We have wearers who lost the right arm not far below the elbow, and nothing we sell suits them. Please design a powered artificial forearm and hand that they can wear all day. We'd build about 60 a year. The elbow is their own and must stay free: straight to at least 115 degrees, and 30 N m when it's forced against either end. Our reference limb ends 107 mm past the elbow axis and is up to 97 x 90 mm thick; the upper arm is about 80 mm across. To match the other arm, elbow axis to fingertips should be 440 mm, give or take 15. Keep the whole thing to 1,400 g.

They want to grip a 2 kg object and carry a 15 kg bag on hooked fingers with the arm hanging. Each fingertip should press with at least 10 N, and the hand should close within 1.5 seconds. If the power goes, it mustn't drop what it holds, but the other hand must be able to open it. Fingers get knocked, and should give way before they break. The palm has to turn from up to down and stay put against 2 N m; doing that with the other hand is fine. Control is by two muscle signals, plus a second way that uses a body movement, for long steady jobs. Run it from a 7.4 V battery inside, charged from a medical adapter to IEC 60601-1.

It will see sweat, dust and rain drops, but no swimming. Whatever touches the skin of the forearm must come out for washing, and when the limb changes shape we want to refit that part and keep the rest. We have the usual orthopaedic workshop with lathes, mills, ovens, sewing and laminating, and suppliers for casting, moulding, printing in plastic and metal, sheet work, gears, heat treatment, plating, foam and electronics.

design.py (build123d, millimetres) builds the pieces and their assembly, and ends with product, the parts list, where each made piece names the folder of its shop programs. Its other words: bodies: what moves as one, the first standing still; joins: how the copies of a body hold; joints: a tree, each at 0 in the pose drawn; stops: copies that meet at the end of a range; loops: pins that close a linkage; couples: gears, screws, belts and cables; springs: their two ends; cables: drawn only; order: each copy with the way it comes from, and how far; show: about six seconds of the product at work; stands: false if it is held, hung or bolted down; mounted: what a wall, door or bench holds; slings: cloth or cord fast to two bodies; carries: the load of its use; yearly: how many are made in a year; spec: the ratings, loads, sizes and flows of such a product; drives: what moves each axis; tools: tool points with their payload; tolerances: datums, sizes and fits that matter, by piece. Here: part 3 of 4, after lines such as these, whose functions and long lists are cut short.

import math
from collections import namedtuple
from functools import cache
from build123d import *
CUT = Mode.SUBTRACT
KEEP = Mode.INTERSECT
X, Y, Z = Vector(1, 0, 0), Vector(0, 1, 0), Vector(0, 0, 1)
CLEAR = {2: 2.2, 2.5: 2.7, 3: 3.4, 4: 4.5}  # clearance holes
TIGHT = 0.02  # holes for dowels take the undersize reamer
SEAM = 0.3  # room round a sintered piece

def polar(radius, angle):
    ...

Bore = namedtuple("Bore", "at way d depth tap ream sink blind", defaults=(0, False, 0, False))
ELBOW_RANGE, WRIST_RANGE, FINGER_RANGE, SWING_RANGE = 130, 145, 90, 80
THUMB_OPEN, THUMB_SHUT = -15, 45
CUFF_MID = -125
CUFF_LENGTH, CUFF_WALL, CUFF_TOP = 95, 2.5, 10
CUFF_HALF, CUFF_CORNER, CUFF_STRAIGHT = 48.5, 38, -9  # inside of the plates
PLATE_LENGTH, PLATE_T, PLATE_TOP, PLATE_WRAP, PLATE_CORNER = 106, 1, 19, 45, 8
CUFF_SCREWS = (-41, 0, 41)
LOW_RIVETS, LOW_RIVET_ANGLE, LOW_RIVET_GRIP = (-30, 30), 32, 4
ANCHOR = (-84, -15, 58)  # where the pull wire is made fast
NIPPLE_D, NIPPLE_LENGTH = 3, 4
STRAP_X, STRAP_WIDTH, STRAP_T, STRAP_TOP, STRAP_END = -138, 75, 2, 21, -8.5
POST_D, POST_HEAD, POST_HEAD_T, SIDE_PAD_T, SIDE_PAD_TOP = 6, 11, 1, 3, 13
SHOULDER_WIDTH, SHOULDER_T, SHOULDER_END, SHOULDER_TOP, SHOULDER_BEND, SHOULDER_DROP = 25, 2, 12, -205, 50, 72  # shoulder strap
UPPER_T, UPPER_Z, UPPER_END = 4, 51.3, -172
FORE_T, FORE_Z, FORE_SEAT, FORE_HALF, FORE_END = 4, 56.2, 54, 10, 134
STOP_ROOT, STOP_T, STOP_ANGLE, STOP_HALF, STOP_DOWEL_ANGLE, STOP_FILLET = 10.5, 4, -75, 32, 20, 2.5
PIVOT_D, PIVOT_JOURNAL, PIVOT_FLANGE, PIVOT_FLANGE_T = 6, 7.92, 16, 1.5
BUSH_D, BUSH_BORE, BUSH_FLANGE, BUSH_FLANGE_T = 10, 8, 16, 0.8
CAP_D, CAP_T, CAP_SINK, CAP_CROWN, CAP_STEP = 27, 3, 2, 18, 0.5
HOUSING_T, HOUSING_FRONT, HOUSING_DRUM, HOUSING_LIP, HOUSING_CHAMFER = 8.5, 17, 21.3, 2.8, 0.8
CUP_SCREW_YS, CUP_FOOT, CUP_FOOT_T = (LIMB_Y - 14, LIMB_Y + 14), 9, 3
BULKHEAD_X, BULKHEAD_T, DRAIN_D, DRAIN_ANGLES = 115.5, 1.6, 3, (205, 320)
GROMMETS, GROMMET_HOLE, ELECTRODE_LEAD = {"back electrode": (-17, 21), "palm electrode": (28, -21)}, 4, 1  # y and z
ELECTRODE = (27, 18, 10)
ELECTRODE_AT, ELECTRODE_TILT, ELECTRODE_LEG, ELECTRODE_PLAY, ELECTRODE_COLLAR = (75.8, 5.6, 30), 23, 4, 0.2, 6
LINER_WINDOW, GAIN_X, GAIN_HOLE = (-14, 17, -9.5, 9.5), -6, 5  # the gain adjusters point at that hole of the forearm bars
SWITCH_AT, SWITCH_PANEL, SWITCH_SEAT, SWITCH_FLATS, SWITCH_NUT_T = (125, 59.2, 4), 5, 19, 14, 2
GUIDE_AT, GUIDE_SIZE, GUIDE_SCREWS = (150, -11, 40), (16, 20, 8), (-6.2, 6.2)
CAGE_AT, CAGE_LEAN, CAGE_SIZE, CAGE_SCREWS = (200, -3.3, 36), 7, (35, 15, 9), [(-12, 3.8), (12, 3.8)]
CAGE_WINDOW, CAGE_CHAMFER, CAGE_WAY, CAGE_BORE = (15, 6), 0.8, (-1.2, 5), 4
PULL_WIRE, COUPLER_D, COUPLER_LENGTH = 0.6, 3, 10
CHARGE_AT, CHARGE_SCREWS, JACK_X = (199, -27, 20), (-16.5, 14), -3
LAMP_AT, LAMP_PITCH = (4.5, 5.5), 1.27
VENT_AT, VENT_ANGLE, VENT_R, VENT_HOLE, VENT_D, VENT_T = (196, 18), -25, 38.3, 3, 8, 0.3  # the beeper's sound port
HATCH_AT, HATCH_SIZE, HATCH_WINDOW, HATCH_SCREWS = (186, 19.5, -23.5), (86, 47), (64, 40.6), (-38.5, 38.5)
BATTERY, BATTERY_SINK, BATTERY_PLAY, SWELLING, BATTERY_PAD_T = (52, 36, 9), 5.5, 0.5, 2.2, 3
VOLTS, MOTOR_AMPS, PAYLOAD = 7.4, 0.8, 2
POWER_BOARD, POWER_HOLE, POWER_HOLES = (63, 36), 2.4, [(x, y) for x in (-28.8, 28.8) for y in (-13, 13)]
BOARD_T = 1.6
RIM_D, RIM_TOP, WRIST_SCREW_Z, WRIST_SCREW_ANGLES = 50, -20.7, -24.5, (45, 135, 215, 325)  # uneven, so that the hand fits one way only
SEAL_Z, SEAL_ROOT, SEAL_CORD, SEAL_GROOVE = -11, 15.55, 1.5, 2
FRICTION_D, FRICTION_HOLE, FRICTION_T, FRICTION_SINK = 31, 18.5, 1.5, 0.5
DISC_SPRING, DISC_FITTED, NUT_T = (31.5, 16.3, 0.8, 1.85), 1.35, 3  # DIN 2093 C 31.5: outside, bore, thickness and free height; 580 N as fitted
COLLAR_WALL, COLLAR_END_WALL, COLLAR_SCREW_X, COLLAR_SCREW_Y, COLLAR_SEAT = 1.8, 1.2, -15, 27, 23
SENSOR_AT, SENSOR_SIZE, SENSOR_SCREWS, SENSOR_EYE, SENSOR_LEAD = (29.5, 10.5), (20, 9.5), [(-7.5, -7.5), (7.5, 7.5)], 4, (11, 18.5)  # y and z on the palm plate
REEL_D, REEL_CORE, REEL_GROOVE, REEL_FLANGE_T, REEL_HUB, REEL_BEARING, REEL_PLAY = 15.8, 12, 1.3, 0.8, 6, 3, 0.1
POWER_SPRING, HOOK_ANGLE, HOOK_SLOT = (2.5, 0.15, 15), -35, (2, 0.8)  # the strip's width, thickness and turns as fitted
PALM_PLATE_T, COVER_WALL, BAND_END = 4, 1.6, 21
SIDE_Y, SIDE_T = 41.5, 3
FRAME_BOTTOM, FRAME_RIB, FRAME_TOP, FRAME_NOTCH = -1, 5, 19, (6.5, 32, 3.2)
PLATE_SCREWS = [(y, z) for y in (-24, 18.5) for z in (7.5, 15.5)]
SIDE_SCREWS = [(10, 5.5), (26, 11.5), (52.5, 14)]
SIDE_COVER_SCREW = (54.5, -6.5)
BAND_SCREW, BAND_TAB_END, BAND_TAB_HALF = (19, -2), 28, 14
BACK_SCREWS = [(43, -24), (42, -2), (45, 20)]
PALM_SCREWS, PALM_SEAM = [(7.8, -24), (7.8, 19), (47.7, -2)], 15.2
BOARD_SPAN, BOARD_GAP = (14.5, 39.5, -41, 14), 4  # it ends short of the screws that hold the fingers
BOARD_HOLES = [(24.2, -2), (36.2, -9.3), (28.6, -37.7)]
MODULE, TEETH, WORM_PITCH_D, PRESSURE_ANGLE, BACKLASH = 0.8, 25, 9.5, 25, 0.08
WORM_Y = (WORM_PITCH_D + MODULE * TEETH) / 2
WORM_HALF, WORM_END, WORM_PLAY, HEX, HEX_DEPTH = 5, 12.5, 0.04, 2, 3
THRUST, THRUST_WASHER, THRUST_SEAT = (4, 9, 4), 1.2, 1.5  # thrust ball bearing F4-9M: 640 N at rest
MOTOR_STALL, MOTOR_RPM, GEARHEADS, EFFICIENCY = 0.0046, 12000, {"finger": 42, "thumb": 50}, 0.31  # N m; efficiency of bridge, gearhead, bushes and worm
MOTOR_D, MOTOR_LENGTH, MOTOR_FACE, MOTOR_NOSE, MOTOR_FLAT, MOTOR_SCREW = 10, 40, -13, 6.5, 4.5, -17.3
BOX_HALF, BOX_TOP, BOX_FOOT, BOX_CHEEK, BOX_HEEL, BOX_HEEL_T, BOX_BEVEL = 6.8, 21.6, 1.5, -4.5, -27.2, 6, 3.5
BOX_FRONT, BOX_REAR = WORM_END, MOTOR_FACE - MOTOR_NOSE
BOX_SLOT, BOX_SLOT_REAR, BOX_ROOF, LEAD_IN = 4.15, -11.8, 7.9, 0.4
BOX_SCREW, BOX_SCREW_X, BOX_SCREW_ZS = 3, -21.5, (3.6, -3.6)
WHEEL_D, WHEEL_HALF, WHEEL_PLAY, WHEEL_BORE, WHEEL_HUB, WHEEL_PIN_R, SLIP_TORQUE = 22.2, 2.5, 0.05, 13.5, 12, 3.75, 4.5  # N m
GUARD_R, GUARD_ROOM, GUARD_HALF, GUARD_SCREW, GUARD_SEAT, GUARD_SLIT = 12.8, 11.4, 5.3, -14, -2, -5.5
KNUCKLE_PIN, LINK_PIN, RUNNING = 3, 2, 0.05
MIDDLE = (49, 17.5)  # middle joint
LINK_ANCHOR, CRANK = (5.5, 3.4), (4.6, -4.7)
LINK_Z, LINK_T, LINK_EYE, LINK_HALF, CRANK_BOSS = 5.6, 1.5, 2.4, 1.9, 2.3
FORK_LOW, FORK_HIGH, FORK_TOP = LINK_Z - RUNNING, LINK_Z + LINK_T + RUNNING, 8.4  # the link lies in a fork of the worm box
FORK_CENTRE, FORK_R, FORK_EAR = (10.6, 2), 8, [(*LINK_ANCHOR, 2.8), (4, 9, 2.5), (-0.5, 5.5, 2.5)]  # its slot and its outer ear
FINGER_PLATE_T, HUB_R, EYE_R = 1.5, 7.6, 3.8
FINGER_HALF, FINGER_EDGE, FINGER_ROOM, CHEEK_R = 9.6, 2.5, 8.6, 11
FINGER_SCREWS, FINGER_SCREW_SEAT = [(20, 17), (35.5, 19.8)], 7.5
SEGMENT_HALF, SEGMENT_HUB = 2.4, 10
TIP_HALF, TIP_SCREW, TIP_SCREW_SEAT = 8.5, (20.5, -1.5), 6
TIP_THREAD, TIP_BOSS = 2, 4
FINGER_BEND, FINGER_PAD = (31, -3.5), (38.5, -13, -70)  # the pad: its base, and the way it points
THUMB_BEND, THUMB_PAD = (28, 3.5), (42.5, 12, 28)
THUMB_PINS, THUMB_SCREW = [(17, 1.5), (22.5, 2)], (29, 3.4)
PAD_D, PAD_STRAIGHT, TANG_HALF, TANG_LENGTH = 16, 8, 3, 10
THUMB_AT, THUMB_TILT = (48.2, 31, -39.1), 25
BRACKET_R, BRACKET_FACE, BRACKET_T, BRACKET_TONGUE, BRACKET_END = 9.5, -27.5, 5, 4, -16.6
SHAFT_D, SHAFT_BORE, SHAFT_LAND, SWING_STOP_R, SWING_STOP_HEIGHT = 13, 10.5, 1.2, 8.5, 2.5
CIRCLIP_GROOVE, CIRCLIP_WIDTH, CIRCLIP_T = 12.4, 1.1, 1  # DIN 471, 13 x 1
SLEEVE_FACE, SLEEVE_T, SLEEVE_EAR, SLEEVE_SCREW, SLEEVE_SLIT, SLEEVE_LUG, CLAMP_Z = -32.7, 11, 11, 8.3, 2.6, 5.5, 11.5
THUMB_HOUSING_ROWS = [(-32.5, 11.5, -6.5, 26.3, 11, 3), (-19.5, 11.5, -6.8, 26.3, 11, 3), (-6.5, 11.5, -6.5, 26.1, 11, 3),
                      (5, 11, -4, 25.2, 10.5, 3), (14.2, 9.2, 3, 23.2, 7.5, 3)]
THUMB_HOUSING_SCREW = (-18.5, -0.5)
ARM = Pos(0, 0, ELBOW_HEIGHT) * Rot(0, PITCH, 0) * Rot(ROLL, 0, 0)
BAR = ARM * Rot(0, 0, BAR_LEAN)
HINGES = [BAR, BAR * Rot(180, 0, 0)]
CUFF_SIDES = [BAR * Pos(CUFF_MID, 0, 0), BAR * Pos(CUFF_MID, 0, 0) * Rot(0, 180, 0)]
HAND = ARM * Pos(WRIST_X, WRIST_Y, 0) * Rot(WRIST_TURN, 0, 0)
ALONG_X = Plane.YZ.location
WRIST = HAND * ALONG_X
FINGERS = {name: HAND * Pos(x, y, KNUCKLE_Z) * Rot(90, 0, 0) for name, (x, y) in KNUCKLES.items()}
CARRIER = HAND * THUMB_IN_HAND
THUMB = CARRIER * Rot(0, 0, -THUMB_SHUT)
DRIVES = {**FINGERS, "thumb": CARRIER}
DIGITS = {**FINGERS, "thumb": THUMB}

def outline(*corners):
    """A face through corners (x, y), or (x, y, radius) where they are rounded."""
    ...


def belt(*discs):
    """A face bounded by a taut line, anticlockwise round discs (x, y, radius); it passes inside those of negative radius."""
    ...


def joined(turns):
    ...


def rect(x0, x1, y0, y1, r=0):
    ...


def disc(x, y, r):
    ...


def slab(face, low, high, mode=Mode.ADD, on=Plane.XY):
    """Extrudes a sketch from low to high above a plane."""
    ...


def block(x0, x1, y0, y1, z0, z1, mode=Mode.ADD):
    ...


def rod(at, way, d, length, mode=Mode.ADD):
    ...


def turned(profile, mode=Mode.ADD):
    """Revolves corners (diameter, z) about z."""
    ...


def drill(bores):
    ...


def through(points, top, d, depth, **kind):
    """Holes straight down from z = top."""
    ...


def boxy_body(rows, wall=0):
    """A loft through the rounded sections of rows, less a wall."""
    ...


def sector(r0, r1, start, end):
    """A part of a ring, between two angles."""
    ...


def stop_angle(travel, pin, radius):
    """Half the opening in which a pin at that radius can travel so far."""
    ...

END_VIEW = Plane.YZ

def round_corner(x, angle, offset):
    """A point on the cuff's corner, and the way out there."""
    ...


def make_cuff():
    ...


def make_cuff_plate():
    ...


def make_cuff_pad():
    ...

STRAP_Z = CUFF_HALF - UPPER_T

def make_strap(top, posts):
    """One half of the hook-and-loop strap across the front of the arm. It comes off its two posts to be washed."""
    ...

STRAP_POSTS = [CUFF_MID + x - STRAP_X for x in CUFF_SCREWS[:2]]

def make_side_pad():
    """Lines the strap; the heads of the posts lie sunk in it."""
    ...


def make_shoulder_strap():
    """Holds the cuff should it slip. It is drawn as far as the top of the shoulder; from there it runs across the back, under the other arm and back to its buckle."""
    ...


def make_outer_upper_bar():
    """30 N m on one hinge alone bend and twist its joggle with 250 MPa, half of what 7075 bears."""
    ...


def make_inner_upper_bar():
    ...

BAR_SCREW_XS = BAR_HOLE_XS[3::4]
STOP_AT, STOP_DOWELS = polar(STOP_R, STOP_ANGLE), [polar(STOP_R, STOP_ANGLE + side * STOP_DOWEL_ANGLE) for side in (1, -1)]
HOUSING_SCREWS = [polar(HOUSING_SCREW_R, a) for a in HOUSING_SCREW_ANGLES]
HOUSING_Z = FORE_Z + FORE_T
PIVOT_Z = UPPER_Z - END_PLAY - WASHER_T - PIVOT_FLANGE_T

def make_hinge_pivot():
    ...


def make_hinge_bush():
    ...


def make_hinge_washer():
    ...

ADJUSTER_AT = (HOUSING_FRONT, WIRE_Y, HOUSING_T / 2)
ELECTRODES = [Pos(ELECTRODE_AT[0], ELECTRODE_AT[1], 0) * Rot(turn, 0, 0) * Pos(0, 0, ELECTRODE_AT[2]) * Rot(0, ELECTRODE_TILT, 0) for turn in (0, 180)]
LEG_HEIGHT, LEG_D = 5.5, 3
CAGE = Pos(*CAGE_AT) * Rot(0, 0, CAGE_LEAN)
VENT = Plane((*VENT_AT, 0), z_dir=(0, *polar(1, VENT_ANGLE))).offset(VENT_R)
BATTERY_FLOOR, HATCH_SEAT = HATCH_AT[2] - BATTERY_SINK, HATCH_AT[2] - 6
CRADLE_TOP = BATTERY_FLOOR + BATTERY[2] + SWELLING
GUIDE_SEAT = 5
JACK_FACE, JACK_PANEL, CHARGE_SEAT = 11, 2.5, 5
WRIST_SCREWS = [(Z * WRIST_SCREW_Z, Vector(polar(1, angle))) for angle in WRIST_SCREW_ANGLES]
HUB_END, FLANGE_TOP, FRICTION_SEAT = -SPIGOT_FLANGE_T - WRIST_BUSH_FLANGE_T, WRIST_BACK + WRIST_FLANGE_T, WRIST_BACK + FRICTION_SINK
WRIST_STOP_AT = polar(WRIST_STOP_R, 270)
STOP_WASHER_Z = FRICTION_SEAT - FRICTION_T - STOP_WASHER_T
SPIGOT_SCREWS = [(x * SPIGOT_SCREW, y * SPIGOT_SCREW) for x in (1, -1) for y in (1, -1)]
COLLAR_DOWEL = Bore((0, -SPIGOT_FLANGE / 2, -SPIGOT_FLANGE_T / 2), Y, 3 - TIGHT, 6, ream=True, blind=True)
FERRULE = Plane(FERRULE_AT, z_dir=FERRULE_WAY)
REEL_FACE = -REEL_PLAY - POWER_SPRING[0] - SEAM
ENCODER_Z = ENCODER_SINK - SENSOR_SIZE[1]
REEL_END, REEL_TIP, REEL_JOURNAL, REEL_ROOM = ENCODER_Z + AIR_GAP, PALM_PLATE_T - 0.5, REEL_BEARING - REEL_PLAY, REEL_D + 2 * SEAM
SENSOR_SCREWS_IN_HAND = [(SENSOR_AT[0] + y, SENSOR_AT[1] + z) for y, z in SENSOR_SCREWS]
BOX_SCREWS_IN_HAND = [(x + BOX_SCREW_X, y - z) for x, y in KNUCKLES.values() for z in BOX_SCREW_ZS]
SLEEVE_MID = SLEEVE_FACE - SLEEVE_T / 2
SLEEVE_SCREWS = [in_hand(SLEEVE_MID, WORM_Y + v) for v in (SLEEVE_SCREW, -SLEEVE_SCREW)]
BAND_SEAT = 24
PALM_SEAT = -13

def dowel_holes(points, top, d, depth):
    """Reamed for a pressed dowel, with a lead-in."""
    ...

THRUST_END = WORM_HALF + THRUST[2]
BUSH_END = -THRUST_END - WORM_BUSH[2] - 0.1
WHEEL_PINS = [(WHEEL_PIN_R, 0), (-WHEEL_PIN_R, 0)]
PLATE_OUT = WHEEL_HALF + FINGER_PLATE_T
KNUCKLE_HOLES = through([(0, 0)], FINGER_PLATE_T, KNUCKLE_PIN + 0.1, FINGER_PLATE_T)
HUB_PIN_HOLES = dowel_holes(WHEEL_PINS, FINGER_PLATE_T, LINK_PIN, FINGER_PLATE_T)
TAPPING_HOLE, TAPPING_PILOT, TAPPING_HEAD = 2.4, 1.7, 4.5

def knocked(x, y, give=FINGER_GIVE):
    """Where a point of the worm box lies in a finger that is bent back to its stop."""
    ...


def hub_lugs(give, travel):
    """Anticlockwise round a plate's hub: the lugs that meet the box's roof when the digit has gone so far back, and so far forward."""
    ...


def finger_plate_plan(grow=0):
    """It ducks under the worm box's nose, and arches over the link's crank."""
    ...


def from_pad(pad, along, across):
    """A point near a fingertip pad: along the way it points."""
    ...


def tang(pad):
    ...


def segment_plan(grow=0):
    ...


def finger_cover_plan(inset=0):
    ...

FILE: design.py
def finger_cover():
    """Half of the first segment's cover, on the link's side."""
    slab(finger_cover_plan(), SEAM, FINGER_HALF)
    fillet(edges().group_by(Axis.Z)[-1], FINGER_EDGE)
    block(-12, 60, 7.5, 30, 0, WHEEL_HALF + SEAM, CUT)  # spine
    slab(finger_plate_plan(SEAM), 0, PLATE_OUT, CUT)
    block(0, FINGER_SCREWS[0][0], 7.5, 19.5, 0, PLATE_OUT, CUT)
    slab(disc(*MIDDLE, SEGMENT_HUB + 0.5), 0, SEGMENT_HALF + 0.3, CUT)
    block(MIDDLE[0] - 12.5, 60, 0, 8.5, 0, SEGMENT_HALF + 0.3, CUT)
    # room for the worm box, the link and the crank; the wall's edge is cut back there
    nose = BOX_FRONT + 0.9
    room = outline((-13, -13), (nose, -13), (nose, 1.2), (37, 6.6), (39, 2), (60, 5.5), (60, 15.6), (46, 15.6), (38, 14),
                   knocked(BOX_FRONT + SEAM, 12.5), knocked(BOX_FRONT + SEAM, 25), (-13, 23))
    slab(room, 0, FINGER_ROOM, CUT)
    slab(disc(*MIDDLE, SEGMENT_HUB - 1.8), FORK_HIGH + SEAM, FINGER_ROOM)  # it keeps the link on the crank pin
    slab(room - finger_cover_plan(1.2), 0, FINGER_HALF, CUT)


def make_ulnar_finger_cover():
    with BuildPart() as cover:
        finger_cover()
        drill([Bore((x, y, 0), Z, TAPPING_PILOT, FINGER_HALF) for x, y in FINGER_SCREWS])
    return cover.part


def make_radial_finger_cover():
    with BuildPart() as cover:
        finger_cover()
        drill(through(FINGER_SCREWS, FINGER_HALF, TAPPING_HOLE, FINGER_HALF) + through(FINGER_SCREWS, FINGER_HALF, TAPPING_HEAD, FINGER_HALF - FINGER_SCREW_SEAT))
        mirror(about=Plane.XY, mode=Mode.REPLACE)
    return cover.part


def cover_screw_seat(x, y, core_half):
    """The screw clamps a boss inside the cover to the tapped metal core, and ends in that. The boss is chamfered, so that the cover slides on."""
    with Locations((x, y, -core_half - SEAM / 2)):
        Cone(TIP_BOSS / 2 + SEAM, TIP_BOSS / 2, SEAM)
    drill([Bore((x, y, -TIP_HALF), Z, TAPPING_HEAD, TIP_HALF - TIP_SCREW_SEAT), Bore((x, y, -TIP_HALF), Z, TAPPING_HOLE, TIP_HALF)])


def cut_off_at_pad(pad):
    slab(outline(*[from_pad(pad, along, across) for along, across in ((0, -10), (20, -10), (20, 12), (0, 12))]), -10, 10, CUT)


def make_tip_cover():
    r = PAD_D / 2
    with BuildPart() as cover:
        slab(belt((0, 0, SEGMENT_HUB - 0.7), (*from_pad(FINGER_PAD, -3.5, -r - 5), -5), (*from_pad(FINGER_PAD, 5, 0), r), (FINGER_BEND[0] - 0.7, FINGER_BEND[1] - 0.4, 7.2)), -TIP_HALF, TIP_HALF)
        fillet(cover.edges().filter_by(Plane.XY), 4)
        cut_off_at_pad(FINGER_PAD)
        slab(outline((-12, -20), (13.2, -20), (10.4, 2), (5, 11), (-12, 11)), -10, 10, CUT)  # room for the first segment
        slab(disc(0, 0, SEGMENT_HUB + 0.2), -10, 10, CUT)
        slab(segment_plan(SEAM), -SEGMENT_HALF - SEAM / 2, SEGMENT_HALF + SEAM / 2, CUT)
        slab(outline((0, 0), FINGER_BEND, from_pad(FINGER_PAD, 1, 0), (55, -10), (50, 15), (0, 15)), -SEGMENT_HALF - SEAM / 2, SEGMENT_HALF + SEAM / 2, CUT)
        cover_screw_seat(*TIP_SCREW, SEGMENT_HALF)
    return cover.part


def make_tip_pad():
    """It is stretched over the segment's tang, and bonded with silicone adhesive."""
    with BuildPart() as pad:
        turned([(0, 0), (PAD_D, 0), (PAD_D - 0.8, PAD_STRAIGHT + PAD_D / 2 - 0.5, 7.2), (0, PAD_STRAIGHT + PAD_D / 2 - 0.5)])
        slab(rect(-TANG_HALF + 0.1, TANG_HALF - 0.1, -SEGMENT_HALF + 0.1, SEGMENT_HALF - 0.1), 0, TANG_LENGTH + 0.2, CUT)
    return pad.part


THUMB_PIN_HOLES = HUB_PIN_HOLES + dowel_holes(THUMB_PINS, FINGER_PLATE_T, LINK_PIN, FINGER_PLATE_T)
CORE_PIN_HOLES = dowel_holes(THUMB_PINS, 2 * WHEEL_HALF, LINK_PIN, 2 * WHEEL_HALF)
THUMB_CORE_HOLES = through([THUMB_SCREW], 2 * WHEEL_HALF, TIP_THREAD, 2 * WHEEL_HALF, tap=2 * WHEEL_HALF)
THUMB_EYE = 3.8


def thumb_plate_plan():
    return belt(*hub_lugs(0, THUMB_SHUT - THUMB_OPEN), (0, 0, HUB_R), (*THUMB_PINS[1], THUMB_EYE))


def make_thumb_plate():
    with BuildPart() as plate:
        slab(thumb_plate_plan(), 0, FINGER_PLATE_T)
        drill(KNUCKLE_HOLES + THUMB_PIN_HOLES)
    return plate.part


def thumb_core_plan(grow=0):
    discs = [(*THUMB_PINS[0], 3.7), (*THUMB_BEND, 4.6), (*from_pad(THUMB_PAD, -2, -TANG_HALF - 4), -4), *tang(THUMB_PAD), (*from_pad(THUMB_PAD, -14, TANG_HALF + 5), -5)]
    return belt(*[(x, y, r + grow) for x, y, r in discs])


def make_thumb_core():
    with BuildPart() as core:
        slab(thumb_core_plan(), 0, 2 * WHEEL_HALF)
        drill(THUMB_CORE_HOLES + CORE_PIN_HOLES)
    return core.part


def make_thumb_cover():
    r = PAD_D / 2
    with BuildPart() as cover:
        slab(belt((8, 0.5, 9.5), (*THUMB_BEND, 9.3), (*from_pad(THUMB_PAD, 5, 0), r), (*from_pad(THUMB_PAD, -16, r + 10), -10)), -TIP_HALF, TIP_HALF)
        fillet(cover.edges().filter_by(Plane.XY), 4)
        cut_off_at_pad(THUMB_PAD)
        slab(outline((-10, -12), (10.5, -12), (15, -2), (15, 14), (-10, 14)), -10, 10, CUT)  # room for the housing and the guard
        open_side = outline((0, -12), (60, -12), from_pad(THUMB_PAD, 1, 0), THUMB_BEND, (0, 0))
        for face in (thumb_core_plan(SEAM), open_side):
            slab(face, -WHEEL_HALF - SEAM / 2, WHEEL_HALF + SEAM / 2, CUT)
        block(0, THUMB_PINS[1][0] + THUMB_EYE + 0.3, -12, 7.5, -PLATE_OUT - SEAM, PLATE_OUT + SEAM, CUT)
        cover_screw_seat(*THUMB_SCREW, WHEEL_HALF)
    return cover.part


BRACKET_BACK, BRACKET_BOTTOM = BRACKET_FACE - BRACKET_T, BOX_FOOT - BRACKET_TONGUE


def bracket_plan(grow=0, below=0):
    """Across the swing axis: x to the back, y along the pin."""
    r, bottom = BRACKET_R + grow, BRACKET_BOTTOM - grow - below
    return outline((bottom, -r, 1.5), (WORM_Y + r, -r, r - 0.1), (WORM_Y + r, r, r - 0.1), (bottom, r, 1.5))


SLEEVE_BACK = SLEEVE_FACE - SLEEVE_T
CIRCLIP_Z = SLEEVE_BACK - CIRCLIP_WIDTH
SHAFT_END = CIRCLIP_Z - SHAFT_LAND
SHAFT_OUTSIDE = [(SHAFT_D - 0.6, SHAFT_END), (SHAFT_D, SHAFT_END + 0.3), (SHAFT_D, BRACKET_BACK)]
SWING_STOP_ANGLE = 65  # round the shaft, from the back toward the little finger
SWING_STOP_AT = polar(SWING_STOP_R, SWING_STOP_ANGLE)
BRACKET_HOLES = ([Bore((BRACKET_BOTTOM - WORM_Y, y, BOX_SCREW_X), X, CLEAR[BOX_SCREW], BRACKET_TONGUE) for y in BOX_SCREW_ZS]
                 + [Bore((THUMB_HOUSING_SCREW[1] - WORM_Y, -BRACKET_R, THUMB_HOUSING_SCREW[0]), Y, 2, 7, tap=5.5, blind=True)])


def bracket_flange_plan():
    """Round the swing axis."""
    return Pos(-WORM_Y, 0) * bracket_plan()


def bracket_notch():
    """The stop pin travels in it."""
    middle, opening = SWING_STOP_ANGLE - SWING_RANGE / 2, stop_angle(SWING_RANGE, LINK_PIN, SWING_STOP_R)
    return sector(SHAFT_D / 2 + 0.4, BRACKET_R + 1.2, middle - opening, middle + opening)


def bracket_tongue_plan():
    return (Pos(-WORM_Y, 0) * (bracket_plan() & rect(BRACKET_BOTTOM - 1, BOX_FOOT, -15, 15))).faces()[0]


def make_thumb_bracket():
    """Its hollow shaft, in which the thumb's motor lies, is turned from the solid: the 7.4 N m that the thumb takes before it slips bend it with 60 MPa."""
    with BuildPart() as bracket:
        turned([(0, SHAFT_END), *SHAFT_OUTSIDE, (0, BRACKET_BACK)])
        turned([(CIRCLIP_GROOVE, CIRCLIP_Z), (SHAFT_D + 1, CIRCLIP_Z), (SHAFT_D + 1, SLEEVE_BACK), (CIRCLIP_GROOVE, SLEEVE_BACK)], CUT)
        slab(bracket_flange_plan() - bracket_notch(), BRACKET_BACK, BRACKET_FACE)
        slab(bracket_tongue_plan(), BRACKET_FACE, BRACKET_END)
        drill([*through([(0, 0)], BRACKET_FACE, SHAFT_BORE, BRACKET_FACE - SHAFT_END), *BRACKET_HOLES])
    return bracket.part


SLEEVE_FOOT = THUMB_AT[1] - SIDE_Y
SLEEVE_BORE = SHAFT_D + 0.08


def sleeve_plan():
    """Across the swing axis, round its origin: the foot on the side plate, the ring and the lugs."""
    ear, lug, r = SLEEVE_EAR, SLEEVE_LUG, BRACKET_R
    return outline((-ear, SLEEVE_FOOT, 0.5), (ear, SLEEVE_FOOT, 0.5), (ear, -3, 2), (r, 0, 6), (r, 5, 4), (lug, 8.2, 2.1), (lug, CLAMP_Z + 3, 1),
                   (-lug, CLAMP_Z + 3, 1), (-lug, 8.2, 2.1), (-r, 5, 4), (-r, 0, 6), (-ear, -3, 2))

SLEEVE_STOP_HOLE = Bore((*SWING_STOP_AT, SLEEVE_BACK), Z, LINK_PIN - TIGHT, SLEEVE_T, ream=True)
LUG_T = SLEEVE_LUG - SLEEVE_SLIT / 2
SLEEVE_SIDE_HOLES = ([Bore((x, SLEEVE_FOOT, SLEEVE_MID), Y, 2.5, 6.8, tap=5.9, blind=True) for x in (SLEEVE_SCREW, -SLEEVE_SCREW)]
                     + [Bore((-SLEEVE_LUG, CLAMP_Z, SLEEVE_MID), X, CLEAR[2.5], LUG_T), Bore((SLEEVE_LUG, CLAMP_Z, SLEEVE_MID), -X, 2.5, LUG_T, tap=LUG_T)])


def make_thumb_sleeve():
    """Split; its screw sets the friction of the swing."""
    with BuildPart() as sleeve:
        slab(sleeve_plan(), SLEEVE_BACK, SLEEVE_FACE)
        rod((0, 0, SLEEVE_BACK), Z, SLEEVE_BORE, SLEEVE_T, CUT)
        block(-SLEEVE_SLIT / 2, SLEEVE_SLIT / 2, 0, 20, SLEEVE_BACK, SLEEVE_FACE, CUT)
        drill([SLEEVE_STOP_HOLE, *SLEEVE_SIDE_HOLES])
    return sleeve.part


THUMB_HOUSING_SEAT = 11


def make_thumb_housing():
    with BuildPart() as housing:
        add(boxy_body([(x, y0, y1, -half, half, (back, palm, palm, back)) for x, half, y0, y1, back, palm in THUMB_HOUSING_ROWS]))
        slab(bracket_plan(SEAM, below=2.1), BRACKET_BACK - 1, BRACKET_END + SEAM, CUT, on=END_VIEW)
        rod((*THUMB_HOUSING_SCREW, -BRACKET_R), -Z, 4, 1)  # the screw clamps this pad to the bracket
        top, half, nose, bevel = BOX_TOP + SEAM, BOX_HALF + SEAM, BOX_FRONT + SEAM, BOX_BEVEL - 0.1
        slab(outline((-14, -half), (top - bevel, -half), (top, bevel - half), (top, half - bevel), (top - bevel, half), (-14, half)), BRACKET_END, nose, CUT, on=END_VIEW)
        block(0, 16, -14, BOX_ROOF + SEAM, -PLATE_OUT - 0.4, PLATE_OUT + 0.4, CUT)
        ear = belt(*FORK_EAR).bounding_box()  # it slides on over the box's ear
        block(BRACKET_END, ear.max.X + SEAM, ear.min.Y - SEAM, ear.max.Y + SEAM, 0, FORK_TOP + SEAM, CUT)
        rod((nose, WORM_Y, 0), X, 3, 3, CUT)  # a key reaches the worm
        drill([Bore((0, 0, 12), -Z, KNUCKLE_PIN + SEAM, 24), Bore((*THUMB_HOUSING_SCREW, -12), Z, CLEAR[2], 3), Bore((*THUMB_HOUSING_SCREW, -12), Z, 4.3, 12 - THUMB_HOUSING_SEAT)])
    return housing.part


# ================================================================ standard and bought parts
def make_screw(name):
    standard, size = name.split()
    d, length = map(float, size.lstrip("M").split("x"))
    with BuildPart() as screw:
        tip = [(0, -length), (0.76 * d, -length), (d, 0.12 * d - length)]
        if standard == "ISO4762":
            head, top = {2: 3.8, 2.5: 4.5, 3: 5.5, 4: 7}[d], d
            turned([*tip, (d, 0), (head, 0), (head, top, 0.1 * d), (0, top)])
        elif standard == "ISO7380":
            head, top = 1.9 * d, 0.55 * d
            turned([*tip, (d, 0), (head, 0), (head, 0.55 * top, 0.2 * d), (0.8 * d, top), (0, top)])
        elif standard == "ISO4026":
            top = 0
            turned([*tip, (d, 0), (0, 0)])
        elif standard == "ISO10642":
            top = 0
            turned([*tip, (d, -0.62 * d), (2.24 * d, 0), (0, 0)])
        else:
            head, top = {"ISO7045": (2 * d, 0.8 * d), "TAPPING": (1.9 * d, 0.83 * d)}[standard]
            point = [(0, -length), (0.2 * d, -length), (d, 0.8 * d - length)] if standard == "TAPPING" else tip
            turned([*point, (d, 0), (head, 0), (head, top, 0.55 * top), (0, top)])
        if standard in ("ISO7045", "TAPPING"):
            block(-0.45 * d, 0.45 * d, -0.12 * d, 0.12 * d, top / 2, top, CUT)
            block(-0.12 * d, 0.12 * d, -0.45 * d, 0.45 * d, top / 2, top, CUT)
        else:
            slab(hexagon({"ISO4762": 0.8, "ISO4026": 0.5}.get(standard, 0.62) * d), top - 0.4 * d, top, CUT)
    return screw.part


def hexagon(across_flats):
    return outline(*[polar(across_flats / math.sqrt(3), 60 * k) for k in range(6)])


def make_dowel(name):
    d, length = map(float, name.split()[1].split("x"))
    with BuildPart() as pin:
        rod((0, 0, 0), Z, d, length)
        chamfer(pin.edges().filter_by(GeomType.CIRCLE), d / 10)
    return pin.part


def make_rivet(name):
    d, grip = map(float, name.split()[1].split("x"))
    head = [(1.75 * d, 0), (1.4 * d, 0.6 * d, 0.7 * d), (0, 0.6 * d)]
    with BuildPart() as rivet:
        turned([(d, 0), *head, *[(c[0], -grip - c[1], *c[2:]) for c in head[::-1]], (d, -grip)])
    return rivet.part


def make_tube(outside, bore, low, high):
    with BuildPart() as tube:
        turned([(bore, low), (outside, low), (outside, high), (bore, high)])
    return tube.part


def make_insert(name):
    d, length = map(float, name.split()[1].lstrip("M").split("x"))
    return make_tube(d + 1, d, -length, 0)


def make_nut(d, across_flats, height):
    with BuildPart() as nut:
        slab(hexagon(across_flats), 0, height)
        Hole(d / 2)
    return nut.part


def make_seal():
    with BuildPart() as seal:
        Torus((SEAL_ROOT + SEAL_CORD) / 2, SEAL_CORD / 2)
    return seal.part


def make_gearmotor():
    """Origin on its front face: solid nose with a flat, planetary gearhead, motor and encoder."""
    d, gearhead, motor = MOTOR_D - 0.03, -13, 3 - MOTOR_LENGTH
    with BuildPart() as case:
        turned([(2.6, 0), (d - 0.6, 0), (d, -0.3), (d, gearhead), (d - 0.4, gearhead - 0.2), (d, gearhead - 0.4), (d, motor), (d - 0.6, motor),
                (d - 0.6, -MOTOR_LENGTH), (0, -MOTOR_LENGTH), (0, -4), (2.6, -4)])
        block(-MOTOR_D, -MOTOR_FLAT, -5, 5, -MOTOR_NOSE, 0, CUT)
    return case.part


def make_gearmotor_shaft():
    """It ends in a hexagon, pointed so that it finds its socket."""
    reach = -WORM_END - MOTOR_FACE
    end = reach + HEX_DEPTH - 0.2
    with BuildPart() as shaft:
        slab(hexagon(HEX), 0, end)
        turned([(0, 0), (2.5, 0), (2.5, end - 0.6), (1.3, end), (0, end)], KEEP)
        rod((0, 0, -3.95), Z, 2.5, 3.95 + reach - 0.2)
    return shaft.part


def make_thrust_race():
    """The washer that turns with the shaft, with the balls in their cage. The other washer stands on z = 0."""
    bore, outside, height = THRUST
    with BuildPart() as race:
        turned([(bore + 0.4, THRUST_WASHER + 0.02), (outside - 0.6, THRUST_WASHER + 0.02), (outside - 0.6, height - THRUST_WASHER), (outside, height - THRUST_WASHER),
                (outside, height), (bore, height), (bore, height - THRUST_WASHER), (bore + 0.4, height - THRUST_WASHER)])
    return race.part


def make_electrode():
    """Three contacts on the skin side, the cable's socket and the gain adjuster on the back, and two elastic legs."""
    length, width, height = ELECTRODE
    with BuildPart() as electrode:
        slab(rect(-length / 2, length / 2, -width / 2, width / 2, 3), 0, height - 1)
        chamfer(electrode.edges().filter_by(Plane.XY), 0.8)
        for x, half in ((-9, 3.5), (0, 6.5), (9, 3.5)):
            slab(rect(x - 2, x + 2, -half, half, 1.9), -1, 0)
        rod((-length / 2 - ELECTRODE_LEG, 0, LEG_HEIGHT), X, LEG_D, length + 2 * ELECTRODE_LEG)
        block(3, 9, -3, 3, height - 3, height, CUT)
        rod((GAIN_X, 0, height - 1), -Z, 4, 0.6, CUT)
    return electrode.part


def make_battery():
    with BuildPart() as battery:
        Box(*BATTERY, align=(Align.CENTER, Align.CENTER, Align.MIN))
        fillet(battery.edges().filter_by(Axis.X), 2)
    return battery.part


def make_switch():
    """A socket spanner on its hexagon locks it against its nut from outside."""
    with BuildPart() as switch:
        turned([(0, -17), (10, -17), (10, -11), (12, -11), (12, 1.5), (13.6, 1.5), (11, 4), (8, 4), (6.5, 9, 2.5), (0, 9)])
        slab(hexagon(SWITCH_FLATS), 0, 1.5)
        for x in (-2.5, 2.5):
            block(x - 0.25, x + 0.25, -1.4, 1.4, -21, -17)
    return switch.part


def make_jack():
    with BuildPart() as jack:
        turned([(0, -13), (6.5, -13), (6.5, -8), (8, -8), (8, 0), (10, 0), (10, 2), (5.7, 2), (5.7, -7), (2, -7), (2, 0), (0, 0)])
    return jack.part


def make_power_spring():
    """It draws the cord back. It is drawn as it lies with elbow and wrist at rest, wound three and a half turns from run down; both ends are hooked."""
    width, t, turns = POWER_SPRING
    inner, outer = REEL_HUB / 2, REEL_ROOM / 2 - t
    spiral = lambda r: [[Vector(polar(r + (outer - inner) * a / 360 / turns, HOOK_ANGLE - a)) for a in (k, k + 90, k + 180)] for k in range(0, 360 * turns, 180)]
    x, y = polar(inner + t, HOOK_ANGLE - 1)
    with BuildPart() as spring:
        slab(joined(spiral(inner) + [arc[::-1] for arc in spiral(inner + t)[::-1]]), 0, width)
        block(0, x, y, y + t, 0, width)
        slab(Rot(0, 0, HOOK_ANGLE) * rect(outer + t / 2, outer + HOOK_SLOT[0], 0, t), 0, width)
    return spring.part


def make_slug(d, length):
    with BuildPart() as slug:
        rod((0, 0, 0), Z, d, length)
    return slug.part


def make_coupler():
    """Two sleeves, screwed together: one is crimped on the wire, and the other holds the knot of the cord."""
    half = [(PULL_WIRE, COUPLER_LENGTH / 2), (COUPLER_D / 2, COUPLER_LENGTH / 2), (COUPLER_D, COUPLER_LENGTH / 2 - 2)]
    with BuildPart() as coupler:
        turned([*half, *[(d, -z) for d, z in half[::-1]]])
    return coupler.part


def make_grommet():
    """Its waist is squeezed in the bulkhead, and grips the lead."""
    waist, t = GROMMET_HOLE + 0.4, BULKHEAD_T
    with BuildPart() as grommet:
        turned([(ELECTRODE_LEAD, 1.5), (8, 1.5), (8, 0), (waist, 0), (waist, -t), (waist + 1, -t), (3, -t - 2.5), (ELECTRODE_LEAD, -t - 2.5)])
    return grommet.part


def make_lamp():
    """Its flange stands on z = 0, and its three legs are cut short."""
    with BuildPart() as lamp:
        turned([(0, 0), (3.8, 0), (3.8, 1), (3, 1), (3, 5.2, 1.4), (0, 5.2)])
        for x in (-LAMP_PITCH, 0, LAMP_PITCH):
            block(x - 0.25, x + 0.25, -0.25, 0.25, -2, 0)
    return lamp.part


def make_vent():
    """It lets the beeper's sound out, and no water in."""
    with BuildPart() as vent:
        rod((0, 0, 0), Z, VENT_D, VENT_T)
    return vent.part


def make_strap_post():
    """Its barrel seats on the bar, so that the strap is held but not crushed."""
    with BuildPart() as post:
        turned([(4, -POST_HEAD_T), (POST_HEAD - 2, -POST_HEAD_T), (POST_HEAD, -0.4), (POST_HEAD, 0), (POST_D, 0), (POST_D, STRAP_T), (4, STRAP_T)])
        block(-POST_HEAD, POST_HEAD, -0.6, 0.6, -POST_HEAD_T, -0.5, CUT)
    return post.part


def make_circlip():
    """Its two eyes lie toward +y."""
    r = CIRCLIP_GROOVE / 2
    with BuildPart() as clip:
        slab(disc(0, -0.5, r + 1.5), 0, CIRCLIP_T)
        slab(rect(-4, 4, 0, r + 3.2, 1.5), 0, CIRCLIP_T)
        block(-0.6, 0.6, 0, r + 4, 0, CIRCLIP_T, CUT)
        drill(through([(0, 0)], CIRCLIP_T, CIRCLIP_GROOVE, CIRCLIP_T) + through([(-2.3, r + 1.4), (2.3, r + 1.4)], CIRCLIP_T, 1.7, CIRCLIP_T))
    return clip.part


def make_disc_spring():
    """At its free height; the rim touches z = 0 from below."""
    outside, bore, t, height = DISC_SPRING
    with BuildPart() as spring:
        turned([(outside, 0), (outside, -t), (bore, -height), (bore, t - height)])
    return spring.part


# ================================================================ where each copy stands, and the body that carries it
# Every thread in metal takes thread locker: a weak grade on the strap posts, the bearing caps and the friction screw, so that they can be set again.
PLACES, BOUGHT = {}, {}


def place(name, *copies, bought=None):
    PLACES[name] = copies
    if bought:
        BOUGHT[name] = bought


def on(body, frames, local=Pos()):
    return [(body, frame * local) for frame in (frames if isinstance(frames, list) else [frames])]


def each(frames, body, *locals_):
    """Copies in every digit; body is a pattern for the digit's name."""
    return [(body.format(name), frame * local) for name, frame in frames.items() for local in locals_ or [Pos()]]


def facing(at, out):
    """A place whose z points out."""
    return Plane(at, z_dir=out).location


def carrier_of(copies):
    """The fingers' drives are part of the hand; the thumb's swings."""
    return [("thumb carrier" if body == "thumb" else "hand", at) for body, at in copies]


def in_drives(*locals_):
    return carrier_of(each(DRIVES, "{}", *locals_))


WORM_AXIS = Pos(0, WORM_Y, 0) * ALONG_X
WORM_TURNS = {name: 90 - TEETH * THUMB_SHUT * (name == "thumb") for name in DRIVES}  # each worm stands in mesh with its wheel
WORMS = {name: frame * WORM_AXIS * Rot(0, 0, WORM_TURNS[name]) for name, frame in DRIVES.items()}
TIPS = {name: frame * Pos(*MIDDLE) for name, frame in FINGERS.items()}
FLIP = Rot(180, 0, 0)
LINK_ANGLE = math.degrees(math.atan2(MIDDLE[1] + CRANK[1] - LINK_ANCHOR[1], MIDDLE[0] + CRANK[0] - LINK_ANCHOR[0]))
pad_place = lambda pad: Pos(*pad[:2]) * Rot(0, 0, pad[2]) * ALONG_X
CUFF_OUT = CUFF_HALF + PLATE_T + CUFF_WALL
CHARGE = ARM * Pos(*CHARGE_AT) * Rot(90, 0, 0)
SWITCH = ARM * facing(SWITCH_AT, Y)
SIDE = HAND * Pos(0, SIDE_Y, 0) * Rot(0, 0, 180) * Rot(90, 0, 0)
BOARD = HAND * Pos(0, 0, FRAME_BOTTOM - BOARD_GAP) * FLIP
POWER = ARM * Pos(*HATCH_AT[:2], CRADLE_TOP)
SWING = CARRIER * WORM_AXIS
REEL = WRIST * Pos(*SENSOR_AT)
REEL_SPRING = REEL * Pos(0, 0, (REEL_FACE - POWER_SPRING[0]) / 2)
NIPPLE = BAR * facing(Vector(ANCHOR) - X, -X)

place("Cuff", *on("upper arm", CUFF_SIDES[0]))
place("Cuff plate", *on("upper arm", CUFF_SIDES))
place("Cuff pad", *on("upper arm", CUFF_SIDES[0]))
place("Wire nipple", *on("upper arm", NIPPLE), bought=f"crimp end stop {NIPPLE_D} x {NIPPLE_LENGTH} for {PULL_WIRE} mm wire rope")
place("Loop strap", *on("upper arm", BAR * Pos(STRAP_X, 0, 0)), bought="hook-and-loop strap 75 mm, loop half")
place("Hook strap", *on("upper arm", BAR * Pos(STRAP_X, 0, 0) * Rot(0, 180, 0)), bought="hook-and-loop strap 75 mm, hook half")
place("Outer upper bar", *on("upper arm", BAR))
place("Inner upper bar", *on("upper arm", BAR))
place("Shoulder strap", *on("upper arm", CUFF_SIDES[0], Pos(0, 0, CUFF_OUT)), bought="shoulder strap, 25 mm polyester webbing 1.6 m with slide buckle, end sewn double")
bar_screws = lambda xs, sides=(1, -1), out=CUFF_OUT: [c for side in sides for x in xs for c in on("upper arm", BAR * facing((CUFF_MID + x, 0, side * out), Z * side))]
place("Strap screw", *bar_screws(CUFF_SCREWS[:2], [-1]), bought="ISO7380 M4x10")
place("Long strap screw", *bar_screws(CUFF_SCREWS[:2], [1], CUFF_OUT + SHOULDER_T), bought="ISO7380 M4x12")  # through the shoulder strap
place("Cuff screw", *bar_screws(CUFF_SCREWS[2:]), bought="ISO7380 M4x8")
place("Strap post", *[(body, at * Pos(0, 0, STRAP_Z - STRAP_T - CUFF_OUT)) for body, at in bar_screws(CUFF_SCREWS[:2])], bought="slotted flat-head sleeve nut M4 x 2")
place("Side pad", *[("upper arm", BAR * Pos(STRAP_X, 0, z)) for z in (STRAP_Z - STRAP_T - SIDE_PAD_T, STRAP_T - STRAP_Z)])
place("Plate rivet", *[("upper arm", side * facing(*round_corner(x, LOW_RIVET_ANGLE, LOW_RIVET_GRIP - 0.15))) for side in CUFF_SIDES for x in LOW_RIVETS], bought="RIVET 4x4")
place("Hinge bush", *on("upper arm", HINGES, Pos(0, 0, UPPER_Z + UPPER_T + BUSH_FLANGE_T) * FLIP))

place("Hinge washer", *on("forearm", HINGES, Pos(0, 0, PIVOT_Z + PIVOT_FLANGE_T)))
place("Hinge pivot", *on("forearm", HINGES, Pos(0, 0, PIVOT_Z)))
place("Outer forearm bar", *on("forearm", BAR))
place("Inner forearm bar", *on("forearm", BAR))
place("Elbow stop", *[("forearm", BAR * Pos(0, 0, z)) for z in (FORE_Z - STOP_T, -FORE_Z)])
place("Stop dowel", *[("forearm", BAR * facing((*at, side * (FORE_Z - STOP_T)), Z * side)) for side in (1, -1) for at in STOP_DOWELS], bought="ISO2338 3x8")
place("Elbow stop screw", *[("forearm", BAR * facing((*STOP_AT, side * (FORE_Z - STOP_T)), -Z * side)) for side in (1, -1)], bought="ISO7380 M3x8")
place("Hinge housing", *on("forearm", BAR * Pos(0, 0, HOUSING_Z)))
place("Housing screw", *[("forearm", BAR * Pos(x, y, HOUSING_Z + HOUSING_T)) for x, y in HOUSING_SCREWS], bought="ISO7380 M3x12")
CAP_ZS = (HOUSING_Z + HOUSING_T - CAP_SINK, HOUSING_Z)
place("Hinge cap", *[("forearm", hinge * Pos(0, 0, z)) for hinge, z in zip(HINGES, CAP_ZS)])
place("Outer cap screw", *on("forearm", HINGES[0] * Pos(0, 0, CAP_ZS[0] + CAP_T)), bought="ISO10642 M4x16")
place("Inner cap screw", *on("forearm", HINGES[1] * Pos(0, 0, CAP_ZS[1] + CAP_T)), bought="ISO10642 M4x10")
place("Cable adjuster", *on("forearm", BAR * Pos(0, 0, HOUSING_Z) * facing(ADJUSTER_AT, -X)))
place("Bar insert", *[("forearm", hinge * Pos(x, 0, FORE_SEAT)) for hinge in HINGES for x in BAR_SCREW_XS], bought="INSERT M4x6")
place("Bar screw", *[("forearm", hinge * Pos(x, 0, FORE_SEAT + FORE_T)) for hinge in HINGES for x in BAR_SCREW_XS], bought="ISO7380 M4x10")
place("Shell", *on("forearm", ARM))
place("Cup", *on("forearm", ARM))
place("Cup insert", *[("forearm", ARM * facing((BULKHEAD_X, y, 0), -X)) for y in CUP_SCREW_YS], bought="INSERT M3x4")
place("Cup screw", *[("forearm", ARM * facing((BULKHEAD_X - CUP_FOOT_T, y, 0), -X)) for y in CUP_SCREW_YS], bought="ISO7380 M3x8")
place("Grommet", *[("forearm", ARM * facing((BULKHEAD_X, *at), -X)) for at in GROMMETS.values()], bought=f"sealing grommet for a {GROMMET_HOLE} mm hole and a {ELECTRODE_LEAD} mm lead")
place("Socket", *on("forearm", ARM))
place("Electrode", *[("forearm", ARM * at) for at in ELECTRODES], bought="myoelectric skin electrode 27 x 18 x 10, 4.8 to 8.4 V, IP67")
place("Main switch", *on("forearm", SWITCH), bought="latching push switch 12 mm, 24 V 5 A")
place("Switch nut", *on("forearm", SWITCH * Pos(0, 0, -SWITCH_NUT_T)), bought="panel nut M12x0.75")
place("Cable guide", *on("forearm", ARM * Pos(*GUIDE_AT)))
place("Guide screw", *[("forearm", ARM * Pos(*GUIDE_AT) * Pos(0, y, GUIDE_SEAT)) for y in GUIDE_SCREWS], bought="TAPPING 2.9x13")
place("Coupler cage", *on("forearm", ARM * CAGE))
place("Cage screw", *[("forearm", ARM * CAGE * Pos(*p, CAGE_SIZE[2])) for p in CAGE_SCREWS], bought="TAPPING 2.9x16")
place("Wire coupler", *on("forearm", ARM * CAGE * facing((0, *CAGE_WAY), X)), bought=f"screw coupler for {PULL_WIRE} mm wire rope")
place("Charge block", *on("forearm", CHARGE))
place("Sound vent", *on("forearm", ARM * VENT.location), bought="self-adhesive acoustic vent, water-repellent mesh, 8 x 0.3")
place("Charging socket", *on("forearm", CHARGE * Pos(JACK_X, 0, JACK_FACE)), bought="JACK 5.5x2.1")
place("Socket nut", *on("forearm", CHARGE * Pos(JACK_X, 0, JACK_FACE - JACK_PANEL - 2)), bought="panel nut M8x1")
place("Charge lamp", *on("forearm", CHARGE * Pos(*LAMP_AT, JACK_FACE - JACK_PANEL - 1)), bought="red and green 3 mm LED, common anode, 2 V 20 mA")
place("Block screw", *[("forearm", CHARGE * Pos(x, 0, CHARGE_SEAT)) for x in CHARGE_SCREWS], bought="TAPPING 2.9x13")
place("Hatch", *on("forearm", ARM))
place("Hatch gasket", *on("forearm", ARM * Pos(0, 0, HATCH_AT[2])))
place("Hatch insert", *[("forearm", ARM * Pos(*HATCH_AT) * Pos(x, 0, 0) * FLIP) for x in HATCH_SCREWS], bought="INSERT M3x4")
place("Hatch screw", *[("forearm", ARM * Pos(HATCH_AT[0] + x, HATCH_AT[1], HATCH_SEAT) * FLIP) for x in HATCH_SCREWS], bought="ISO7380 M3x10")
place("Battery", *on("forearm", ARM * Pos(*HATCH_AT) * Pos(0, 0, -BATTERY_SINK)), bought="lithium polymer battery 7.4 V 1150 mAh with protection board, balancer and thermistor")
place("Battery pad", *on("forearm", ARM * Pos(0, 0, CRADLE_TOP - BATTERY_PAD_T)))
place("Power board", *on("forearm", POWER))
place("Power board screw", *[("forearm", POWER * Pos(x, y, BOARD_T)) for x, y in POWER_HOLES], bought="TAPPING 2.2x6.5")

place("Wrist ring", *on("forearm", WRIST))
place("Wrist housing", *on("forearm", WRIST))
place("Wrist screw", *[("forearm", WRIST * facing(at + out * RIM_D / 2, out)) for at, out in WRIST_SCREWS], bought="ISO10642 M3x8")
place("Wrist bush", *on("forearm", WRIST))
place("Wrist stop pin", *on("forearm", WRIST * Pos(*WRIST_STOP_AT, STOP_WASHER_Z + 0.1)), bought="ISO2338 3x10")
place("Friction washer", *on("forearm", WRIST * Pos(0, 0, FRICTION_SEAT - FRICTION_T)))

place("Back collar", *on("hand", HAND))
place("Ferrule", *on("hand", HAND * FERRULE.location))
place("Palm collar", *on("hand", HAND))
place("Collar insert", *[("hand", HAND * Pos(COLLAR_SCREW_X, y * COLLAR_SCREW_Y, 0)) for y in (1, -1)], bought="INSERT M3x6")
place("Collar screw", *[("hand", HAND * Pos(COLLAR_SCREW_X, y * COLLAR_SCREW_Y, COLLAR_SEAT)) for y in (1, -1)], bought="ISO7380 M3x30")
place("Collar dowel", *on("hand", WRIST * facing(Vector(COLLAR_DOWEL.at) + Y * 4.5, -Y)), bought="ISO2338 3x8")
place("Spigot", *on("hand", WRIST))
place("Wrist seal", *on("hand", WRIST * Pos(0, 0, SEAL_Z)), bought="ORING 15.5x1.5")  # keeps dirt out of the bush; the arm is not waterproof
place("Spigot liner", *on("hand", WRIST), bought="nylon tube 10 x 8")
place("Stop washer", *on("hand", WRIST * Pos(0, 0, STOP_WASHER_Z)))
place("Disc spring", *on("hand", WRIST * Pos(0, 0, STOP_WASHER_Z)), bought="stainless disc spring DIN 2093 C 31.5")
place("Wrist nut", *[("hand", WRIST * Pos(0, 0, STOP_WASHER_Z - DISC_FITTED - k * NUT_T)) for k in (1, 2)], bought="panel nut M16x1")  # locked against each other
place("Palm plate", *on("hand", WRIST))
place("Spigot screw", *[("hand", WRIST * Pos(x, y, PALM_PLATE_T)) for x, y in SPIGOT_SCREWS], bought="ISO7380 M3x8")
place("Lead bush", *on("hand", HAND * facing((0, *SENSOR_LEAD), X)), bought="nylon tube 4 x 3")
place("Reel case", *on("hand", REEL))
place("Reel", *on("reel", REEL))
place("Reel spring", *on("hand", REEL_SPRING), bought="stainless spiral power spring 2.5 x 0.15 x 530 with hooked ends, 14 N mm fully wound")
place("Reel magnet", *on("reel", REEL * Pos(0, 0, REEL_END)), bought="neodymium magnet N35, 4 x 2, magnetised across its diameter")
place("Pull sensor", *on("hand", REEL * Pos(0, 0, ENCODER_Z) * FLIP), bought="potted on-axis magnetic angle sensor 8 x 3, 3.3 V, analogue output")
place("Sensor screw", *[("hand", WRIST * Pos(y, z, -SENSOR_SIZE[1]) * FLIP) for y, z in SENSOR_SCREWS_IN_HAND], bought="ISO7045 M2x12")
place("Palm frame", *on("hand", HAND))
place("Frame screw", *[("hand", WRIST * Pos(y, z, 0) * FLIP) for y, z in PLATE_SCREWS], bought="ISO10642 M3x10")
place("Side plate", *on("hand", SIDE))
place("Side screw", *[("hand", SIDE * Pos(-x, z, SIDE_T)) for x, z in (*SIDE_SCREWS, SIDE_COVER_SCREW)], bought="ISO7380 M2.5x6")
place("Side insert", *on("hand", SIDE * Pos(-SIDE_COVER_SCREW[0], SIDE_COVER_SCREW[1], 0)), bought="INSERT M2.5x4")
place("Back band", *on("hand", HAND))
place("Band screw", *on("hand", HAND * Pos(*BAND_SCREW, BAND_SEAT)), bought="ISO7380 M2.5x10")
place("Back cover", *on("hand", HAND))
place("Back insert", *[("hand", HAND * Pos(x, y, FRAME_RIB) * FLIP) for x, y in BACK_SCREWS], bought="INSERT M2.5x4")
place("Back screw", *[("hand", HAND * Pos(x, y, FRAME_BOTTOM) * FLIP) for x, y in BACK_SCREWS], bought="ISO7380 M2.5x10")
place("Palm cover", *on("hand", HAND))
place("Thumb surround", *on("hand", HAND))
place("Palm screw", *[("hand", HAND * Pos(x, y, PALM_SEAT) * FLIP) for x, y in PALM_SCREWS], bought="ISO4762 M2.5x16")
place("Control board", *on("hand", BOARD))
place("Board spacer", *[("hand", HAND * Pos(x, y, FRAME_BOTTOM - BOARD_GAP)) for x, y in BOARD_HOLES], bought="nylon spacer 4 x 2.2 x 4")
place("Board screw", *[("hand", BOARD * Pos(x, -y, BOARD_T)) for x, y in BOARD_HOLES], bought="ISO7045 M2x8")

place("Worm box", *in_drives())
place("Box screw", *[("hand", HAND * Pos(x, y, FRAME_BOTTOM) * FLIP) for x, y in BOX_SCREWS_IN_HAND], bought="ISO4762 M3x8")
place("Bracket screw", *[("thumb carrier", CARRIER * facing((BOX_SCREW_X, BRACKET_BOTTOM, z), -Y)) for z in BOX_SCREW_ZS], bought="ISO7380 M3x10")
THRUST_PLACES = [Pos(0, 0, THRUST_END) * FLIP, Pos(0, 0, -THRUST_END)]
THRUST_BEARING = "thrust ball bearing F4-9M, 4 x 9 x 4, stainless"
place("Thrust washer", *in_drives(*[WORM_AXIS * at for at in THRUST_PLACES]), bought=THRUST_BEARING)
place("Thrust race", *each(WORMS, "{} worm", *THRUST_PLACES), bought=THRUST_BEARING)
place("Worm bush", *in_drives(WORM_AXIS * Pos(0, 0, BUSH_END)), bought="sintered bronze bush 4 x 6 x 3")
place("Bearing cap", *in_drives(WORM_AXIS))
place("Worm", *each(WORMS, "{} worm"))
place("Motor screw", *in_drives(facing((MOTOR_SCREW, WORM_Y - MOTOR_FLAT - 6, 0), -Y)), bought="ISO4026 M2.5x6")
place("Wheel guard", *in_drives())
place("Guard screw", *in_drives(facing((GUARD_SCREW, GUARD_SEAT, 0), -Y)), bought="ISO4762 M2x8")
MOTORS = in_drives(WORM_AXIS * Pos(0, 0, MOTOR_FACE))
SHAFTS = each(WORMS, "{} worm", Pos(0, 0, MOTOR_FACE))
FINGER_MOTOR, THUMB_MOTOR = (f"geared DC motor {MOTOR_D} mm, {VOLTS} V {MOTOR_AMPS} A, {ratio}:1, with encoder" for ratio in GEARHEADS.values())
place("Finger motor", *MOTORS[:4], bought=FINGER_MOTOR)
place("Finger motor shaft", *SHAFTS[:4], bought=FINGER_MOTOR)
place("Thumb motor", *MOTORS[4:], bought=THUMB_MOTOR)
place("Thumb motor shaft", *SHAFTS[4:], bought=THUMB_MOTOR)
place("Worm wheel", *each(DIGITS, "{}"))
place("Tolerance ring", *each(DIGITS, "{}"), bought=f"stainless tolerance ring {WHEEL_HUB} x {WHEEL_BORE} x 5, slips at {SLIP_TORQUE} N m")
place("Wheel hub", *each(DIGITS, "{}"))
place("Wheel pin", *each(DIGITS, "{}", *[Pos(x, y, -PLATE_OUT) for x, y in WHEEL_PINS]), bought="ISO2338 2x8")
place("Knuckle pin", *each(FINGERS, "hand", Pos(0, 0, -6)), bought="ISO2338 3x12")

PLATE_PLACES = [Pos(0, 0, -PLATE_OUT), Pos(0, 0, WHEEL_HALF)]
place("Finger plate", *each(FINGERS, "{}", *PLATE_PLACES))
place("Spine", *each(FINGERS, "{}", Pos(0, 0, -WHEEL_HALF)))
place("Middle pin", *each(TIPS, "{}", Pos(0, 0, -PLATE_OUT)), bought="ISO2338 3x8")
place("Radial finger cover", *each(FINGERS, "{}"))

place("Ulnar finger cover", *each(FINGERS, "{}"))
place("Finger screw", *each(FINGERS, "{}", *[Pos(x, y, -FINGER_SCREW_SEAT) * FLIP for x, y in FINGER_SCREWS]), bought="TAPPING 2.2x16")
place("Anchor pin", *each(FINGERS, "hand", Pos(*LINK_ANCHOR, FORK_TOP - 4)), bought="ISO2338 2x4")
place("Link", *each(FINGERS, "{} link", Pos(*LINK_ANCHOR, LINK_Z) * Rot(0, 0, LINK_ANGLE)))
place("Outer segment", *each(TIPS, "{} tip"))
place("Crank pin", *each(TIPS, "{} tip", Pos(*CRANK, FORK_HIGH - 8)), bought="ISO2338 2x8")
place("Tip cover", *each(TIPS, "{} tip"))
place("Tip screw", *each(TIPS, "{} tip", Pos(*TIP_SCREW, -TIP_SCREW_SEAT) * FLIP), *on("thumb", THUMB * Pos(*THUMB_SCREW, -TIP_SCREW_SEAT) * FLIP), bought="ISO7045 M2x8")
place("Tip pad", *each(TIPS, "{} tip", pad_place(FINGER_PAD)), *on("thumb", THUMB * pad_place(THUMB_PAD)))

place("Thumb plate", *[("thumb", THUMB * at) for at in PLATE_PLACES])
place("Thumb core", *on("thumb", THUMB * Pos(0, 0, -WHEEL_HALF)))
place("Core pin", *[("thumb", THUMB * Pos(x, y, -PLATE_OUT)) for x, y in THUMB_PINS], bought="ISO2338 2x8")
place("Thumb cover", *on("thumb", THUMB))
place("Thumb pin", *on("thumb carrier", CARRIER * Pos(0, 0, -11)), bought="ISO2338 3x22")
place("Thumb bracket", *on("thumb carrier", SWING))
place("Thumb circlip", *on("thumb carrier", SWING * Pos(0, 0, CIRCLIP_Z)), bought="stainless circlip DIN 471 13x1")
place("Thumb housing", *on("thumb carrier", CARRIER))
place("Thumb housing screw", *on("thumb carrier", CARRIER * Pos(*THUMB_HOUSING_SCREW, -THUMB_HOUSING_SEAT) * FLIP), bought="ISO7045 M2x6")
place("Thumb sleeve", *on("hand", SWING))
place("Swing stop pin", *on("hand", SWING * Pos(*SWING_STOP_AT, SLEEVE_FACE + SWING_STOP_HEIGHT - 10)), bought="ISO2338 2x10")
place("Sleeve screw", *[("hand", SIDE * Pos(-x, z, SIDE_T)) for x, z in SLEEVE_SCREWS], bought="ISO10642 M2.5x8")
place("Friction screw", *on("hand", SWING * facing((-SLEEVE_LUG, CLAMP_Z, SLEEVE_MID), -X)), bought="ISO4762 M2.5x10")


def copies(name, piece=None):
    """The copies of a piece; a standard part is built from its name."""
    if piece is None:
        standard = BOUGHT[name].split()[0]
        piece = {"ISO2338": make_dowel, "RIVET": make_rivet, "INSERT": make_insert}.get(standard, make_screw)(BOUGHT[name])
    return [at * piece for _, at in PLACES[name]]


if __name__ == "__main__":
    assembly = Compound(children=[
        *copies("Cuff", make_cuff()),  # Cuff
        *copies("Cuff plate", make_cuff_plate()),  # Cuff plate
        *copies("Cuff pad", make_cuff_pad()),  # Cuff pad
        *copies("Wire nipple", make_tube(NIPPLE_D, PULL_WIRE, 0, NIPPLE_LENGTH)),  # Wire nipple
        *copies("Loop strap", make_strap(STRAP_TOP, STRAP_POSTS)),  # Loop strap
        *copies("Hook strap", make_strap(STRAP_TOP - STRAP_T, [-x for x in STRAP_POSTS])),  # Hook strap
        *copies("Shoulder strap", make_shoulder_strap()),  # Shoulder strap
        *copies("Outer upper bar", make_outer_upper_bar()),  # Outer upper bar
        *copies("Inner upper bar", make_inner_upper_bar()),  # Inner upper bar
        *copies("Strap screw"),  # Strap screw
        *copies("Long strap screw"),  # Long strap screw
        *copies("Cuff screw"),  # Cuff screw
        *copies("Strap post", make_strap_post()),  # Strap post
        *copies("Side pad", make_side_pad()),  # Side pad
        *copies("Plate rivet"),  # Plate rivet
        *copies("Hinge bush", make_hinge_bush()),  # Hinge bush
        *copies("Hinge washer", make_hinge_washer()),  # Hinge washer
        *copies("Hinge pivot", make_hinge_pivot()),  # Hinge pivot
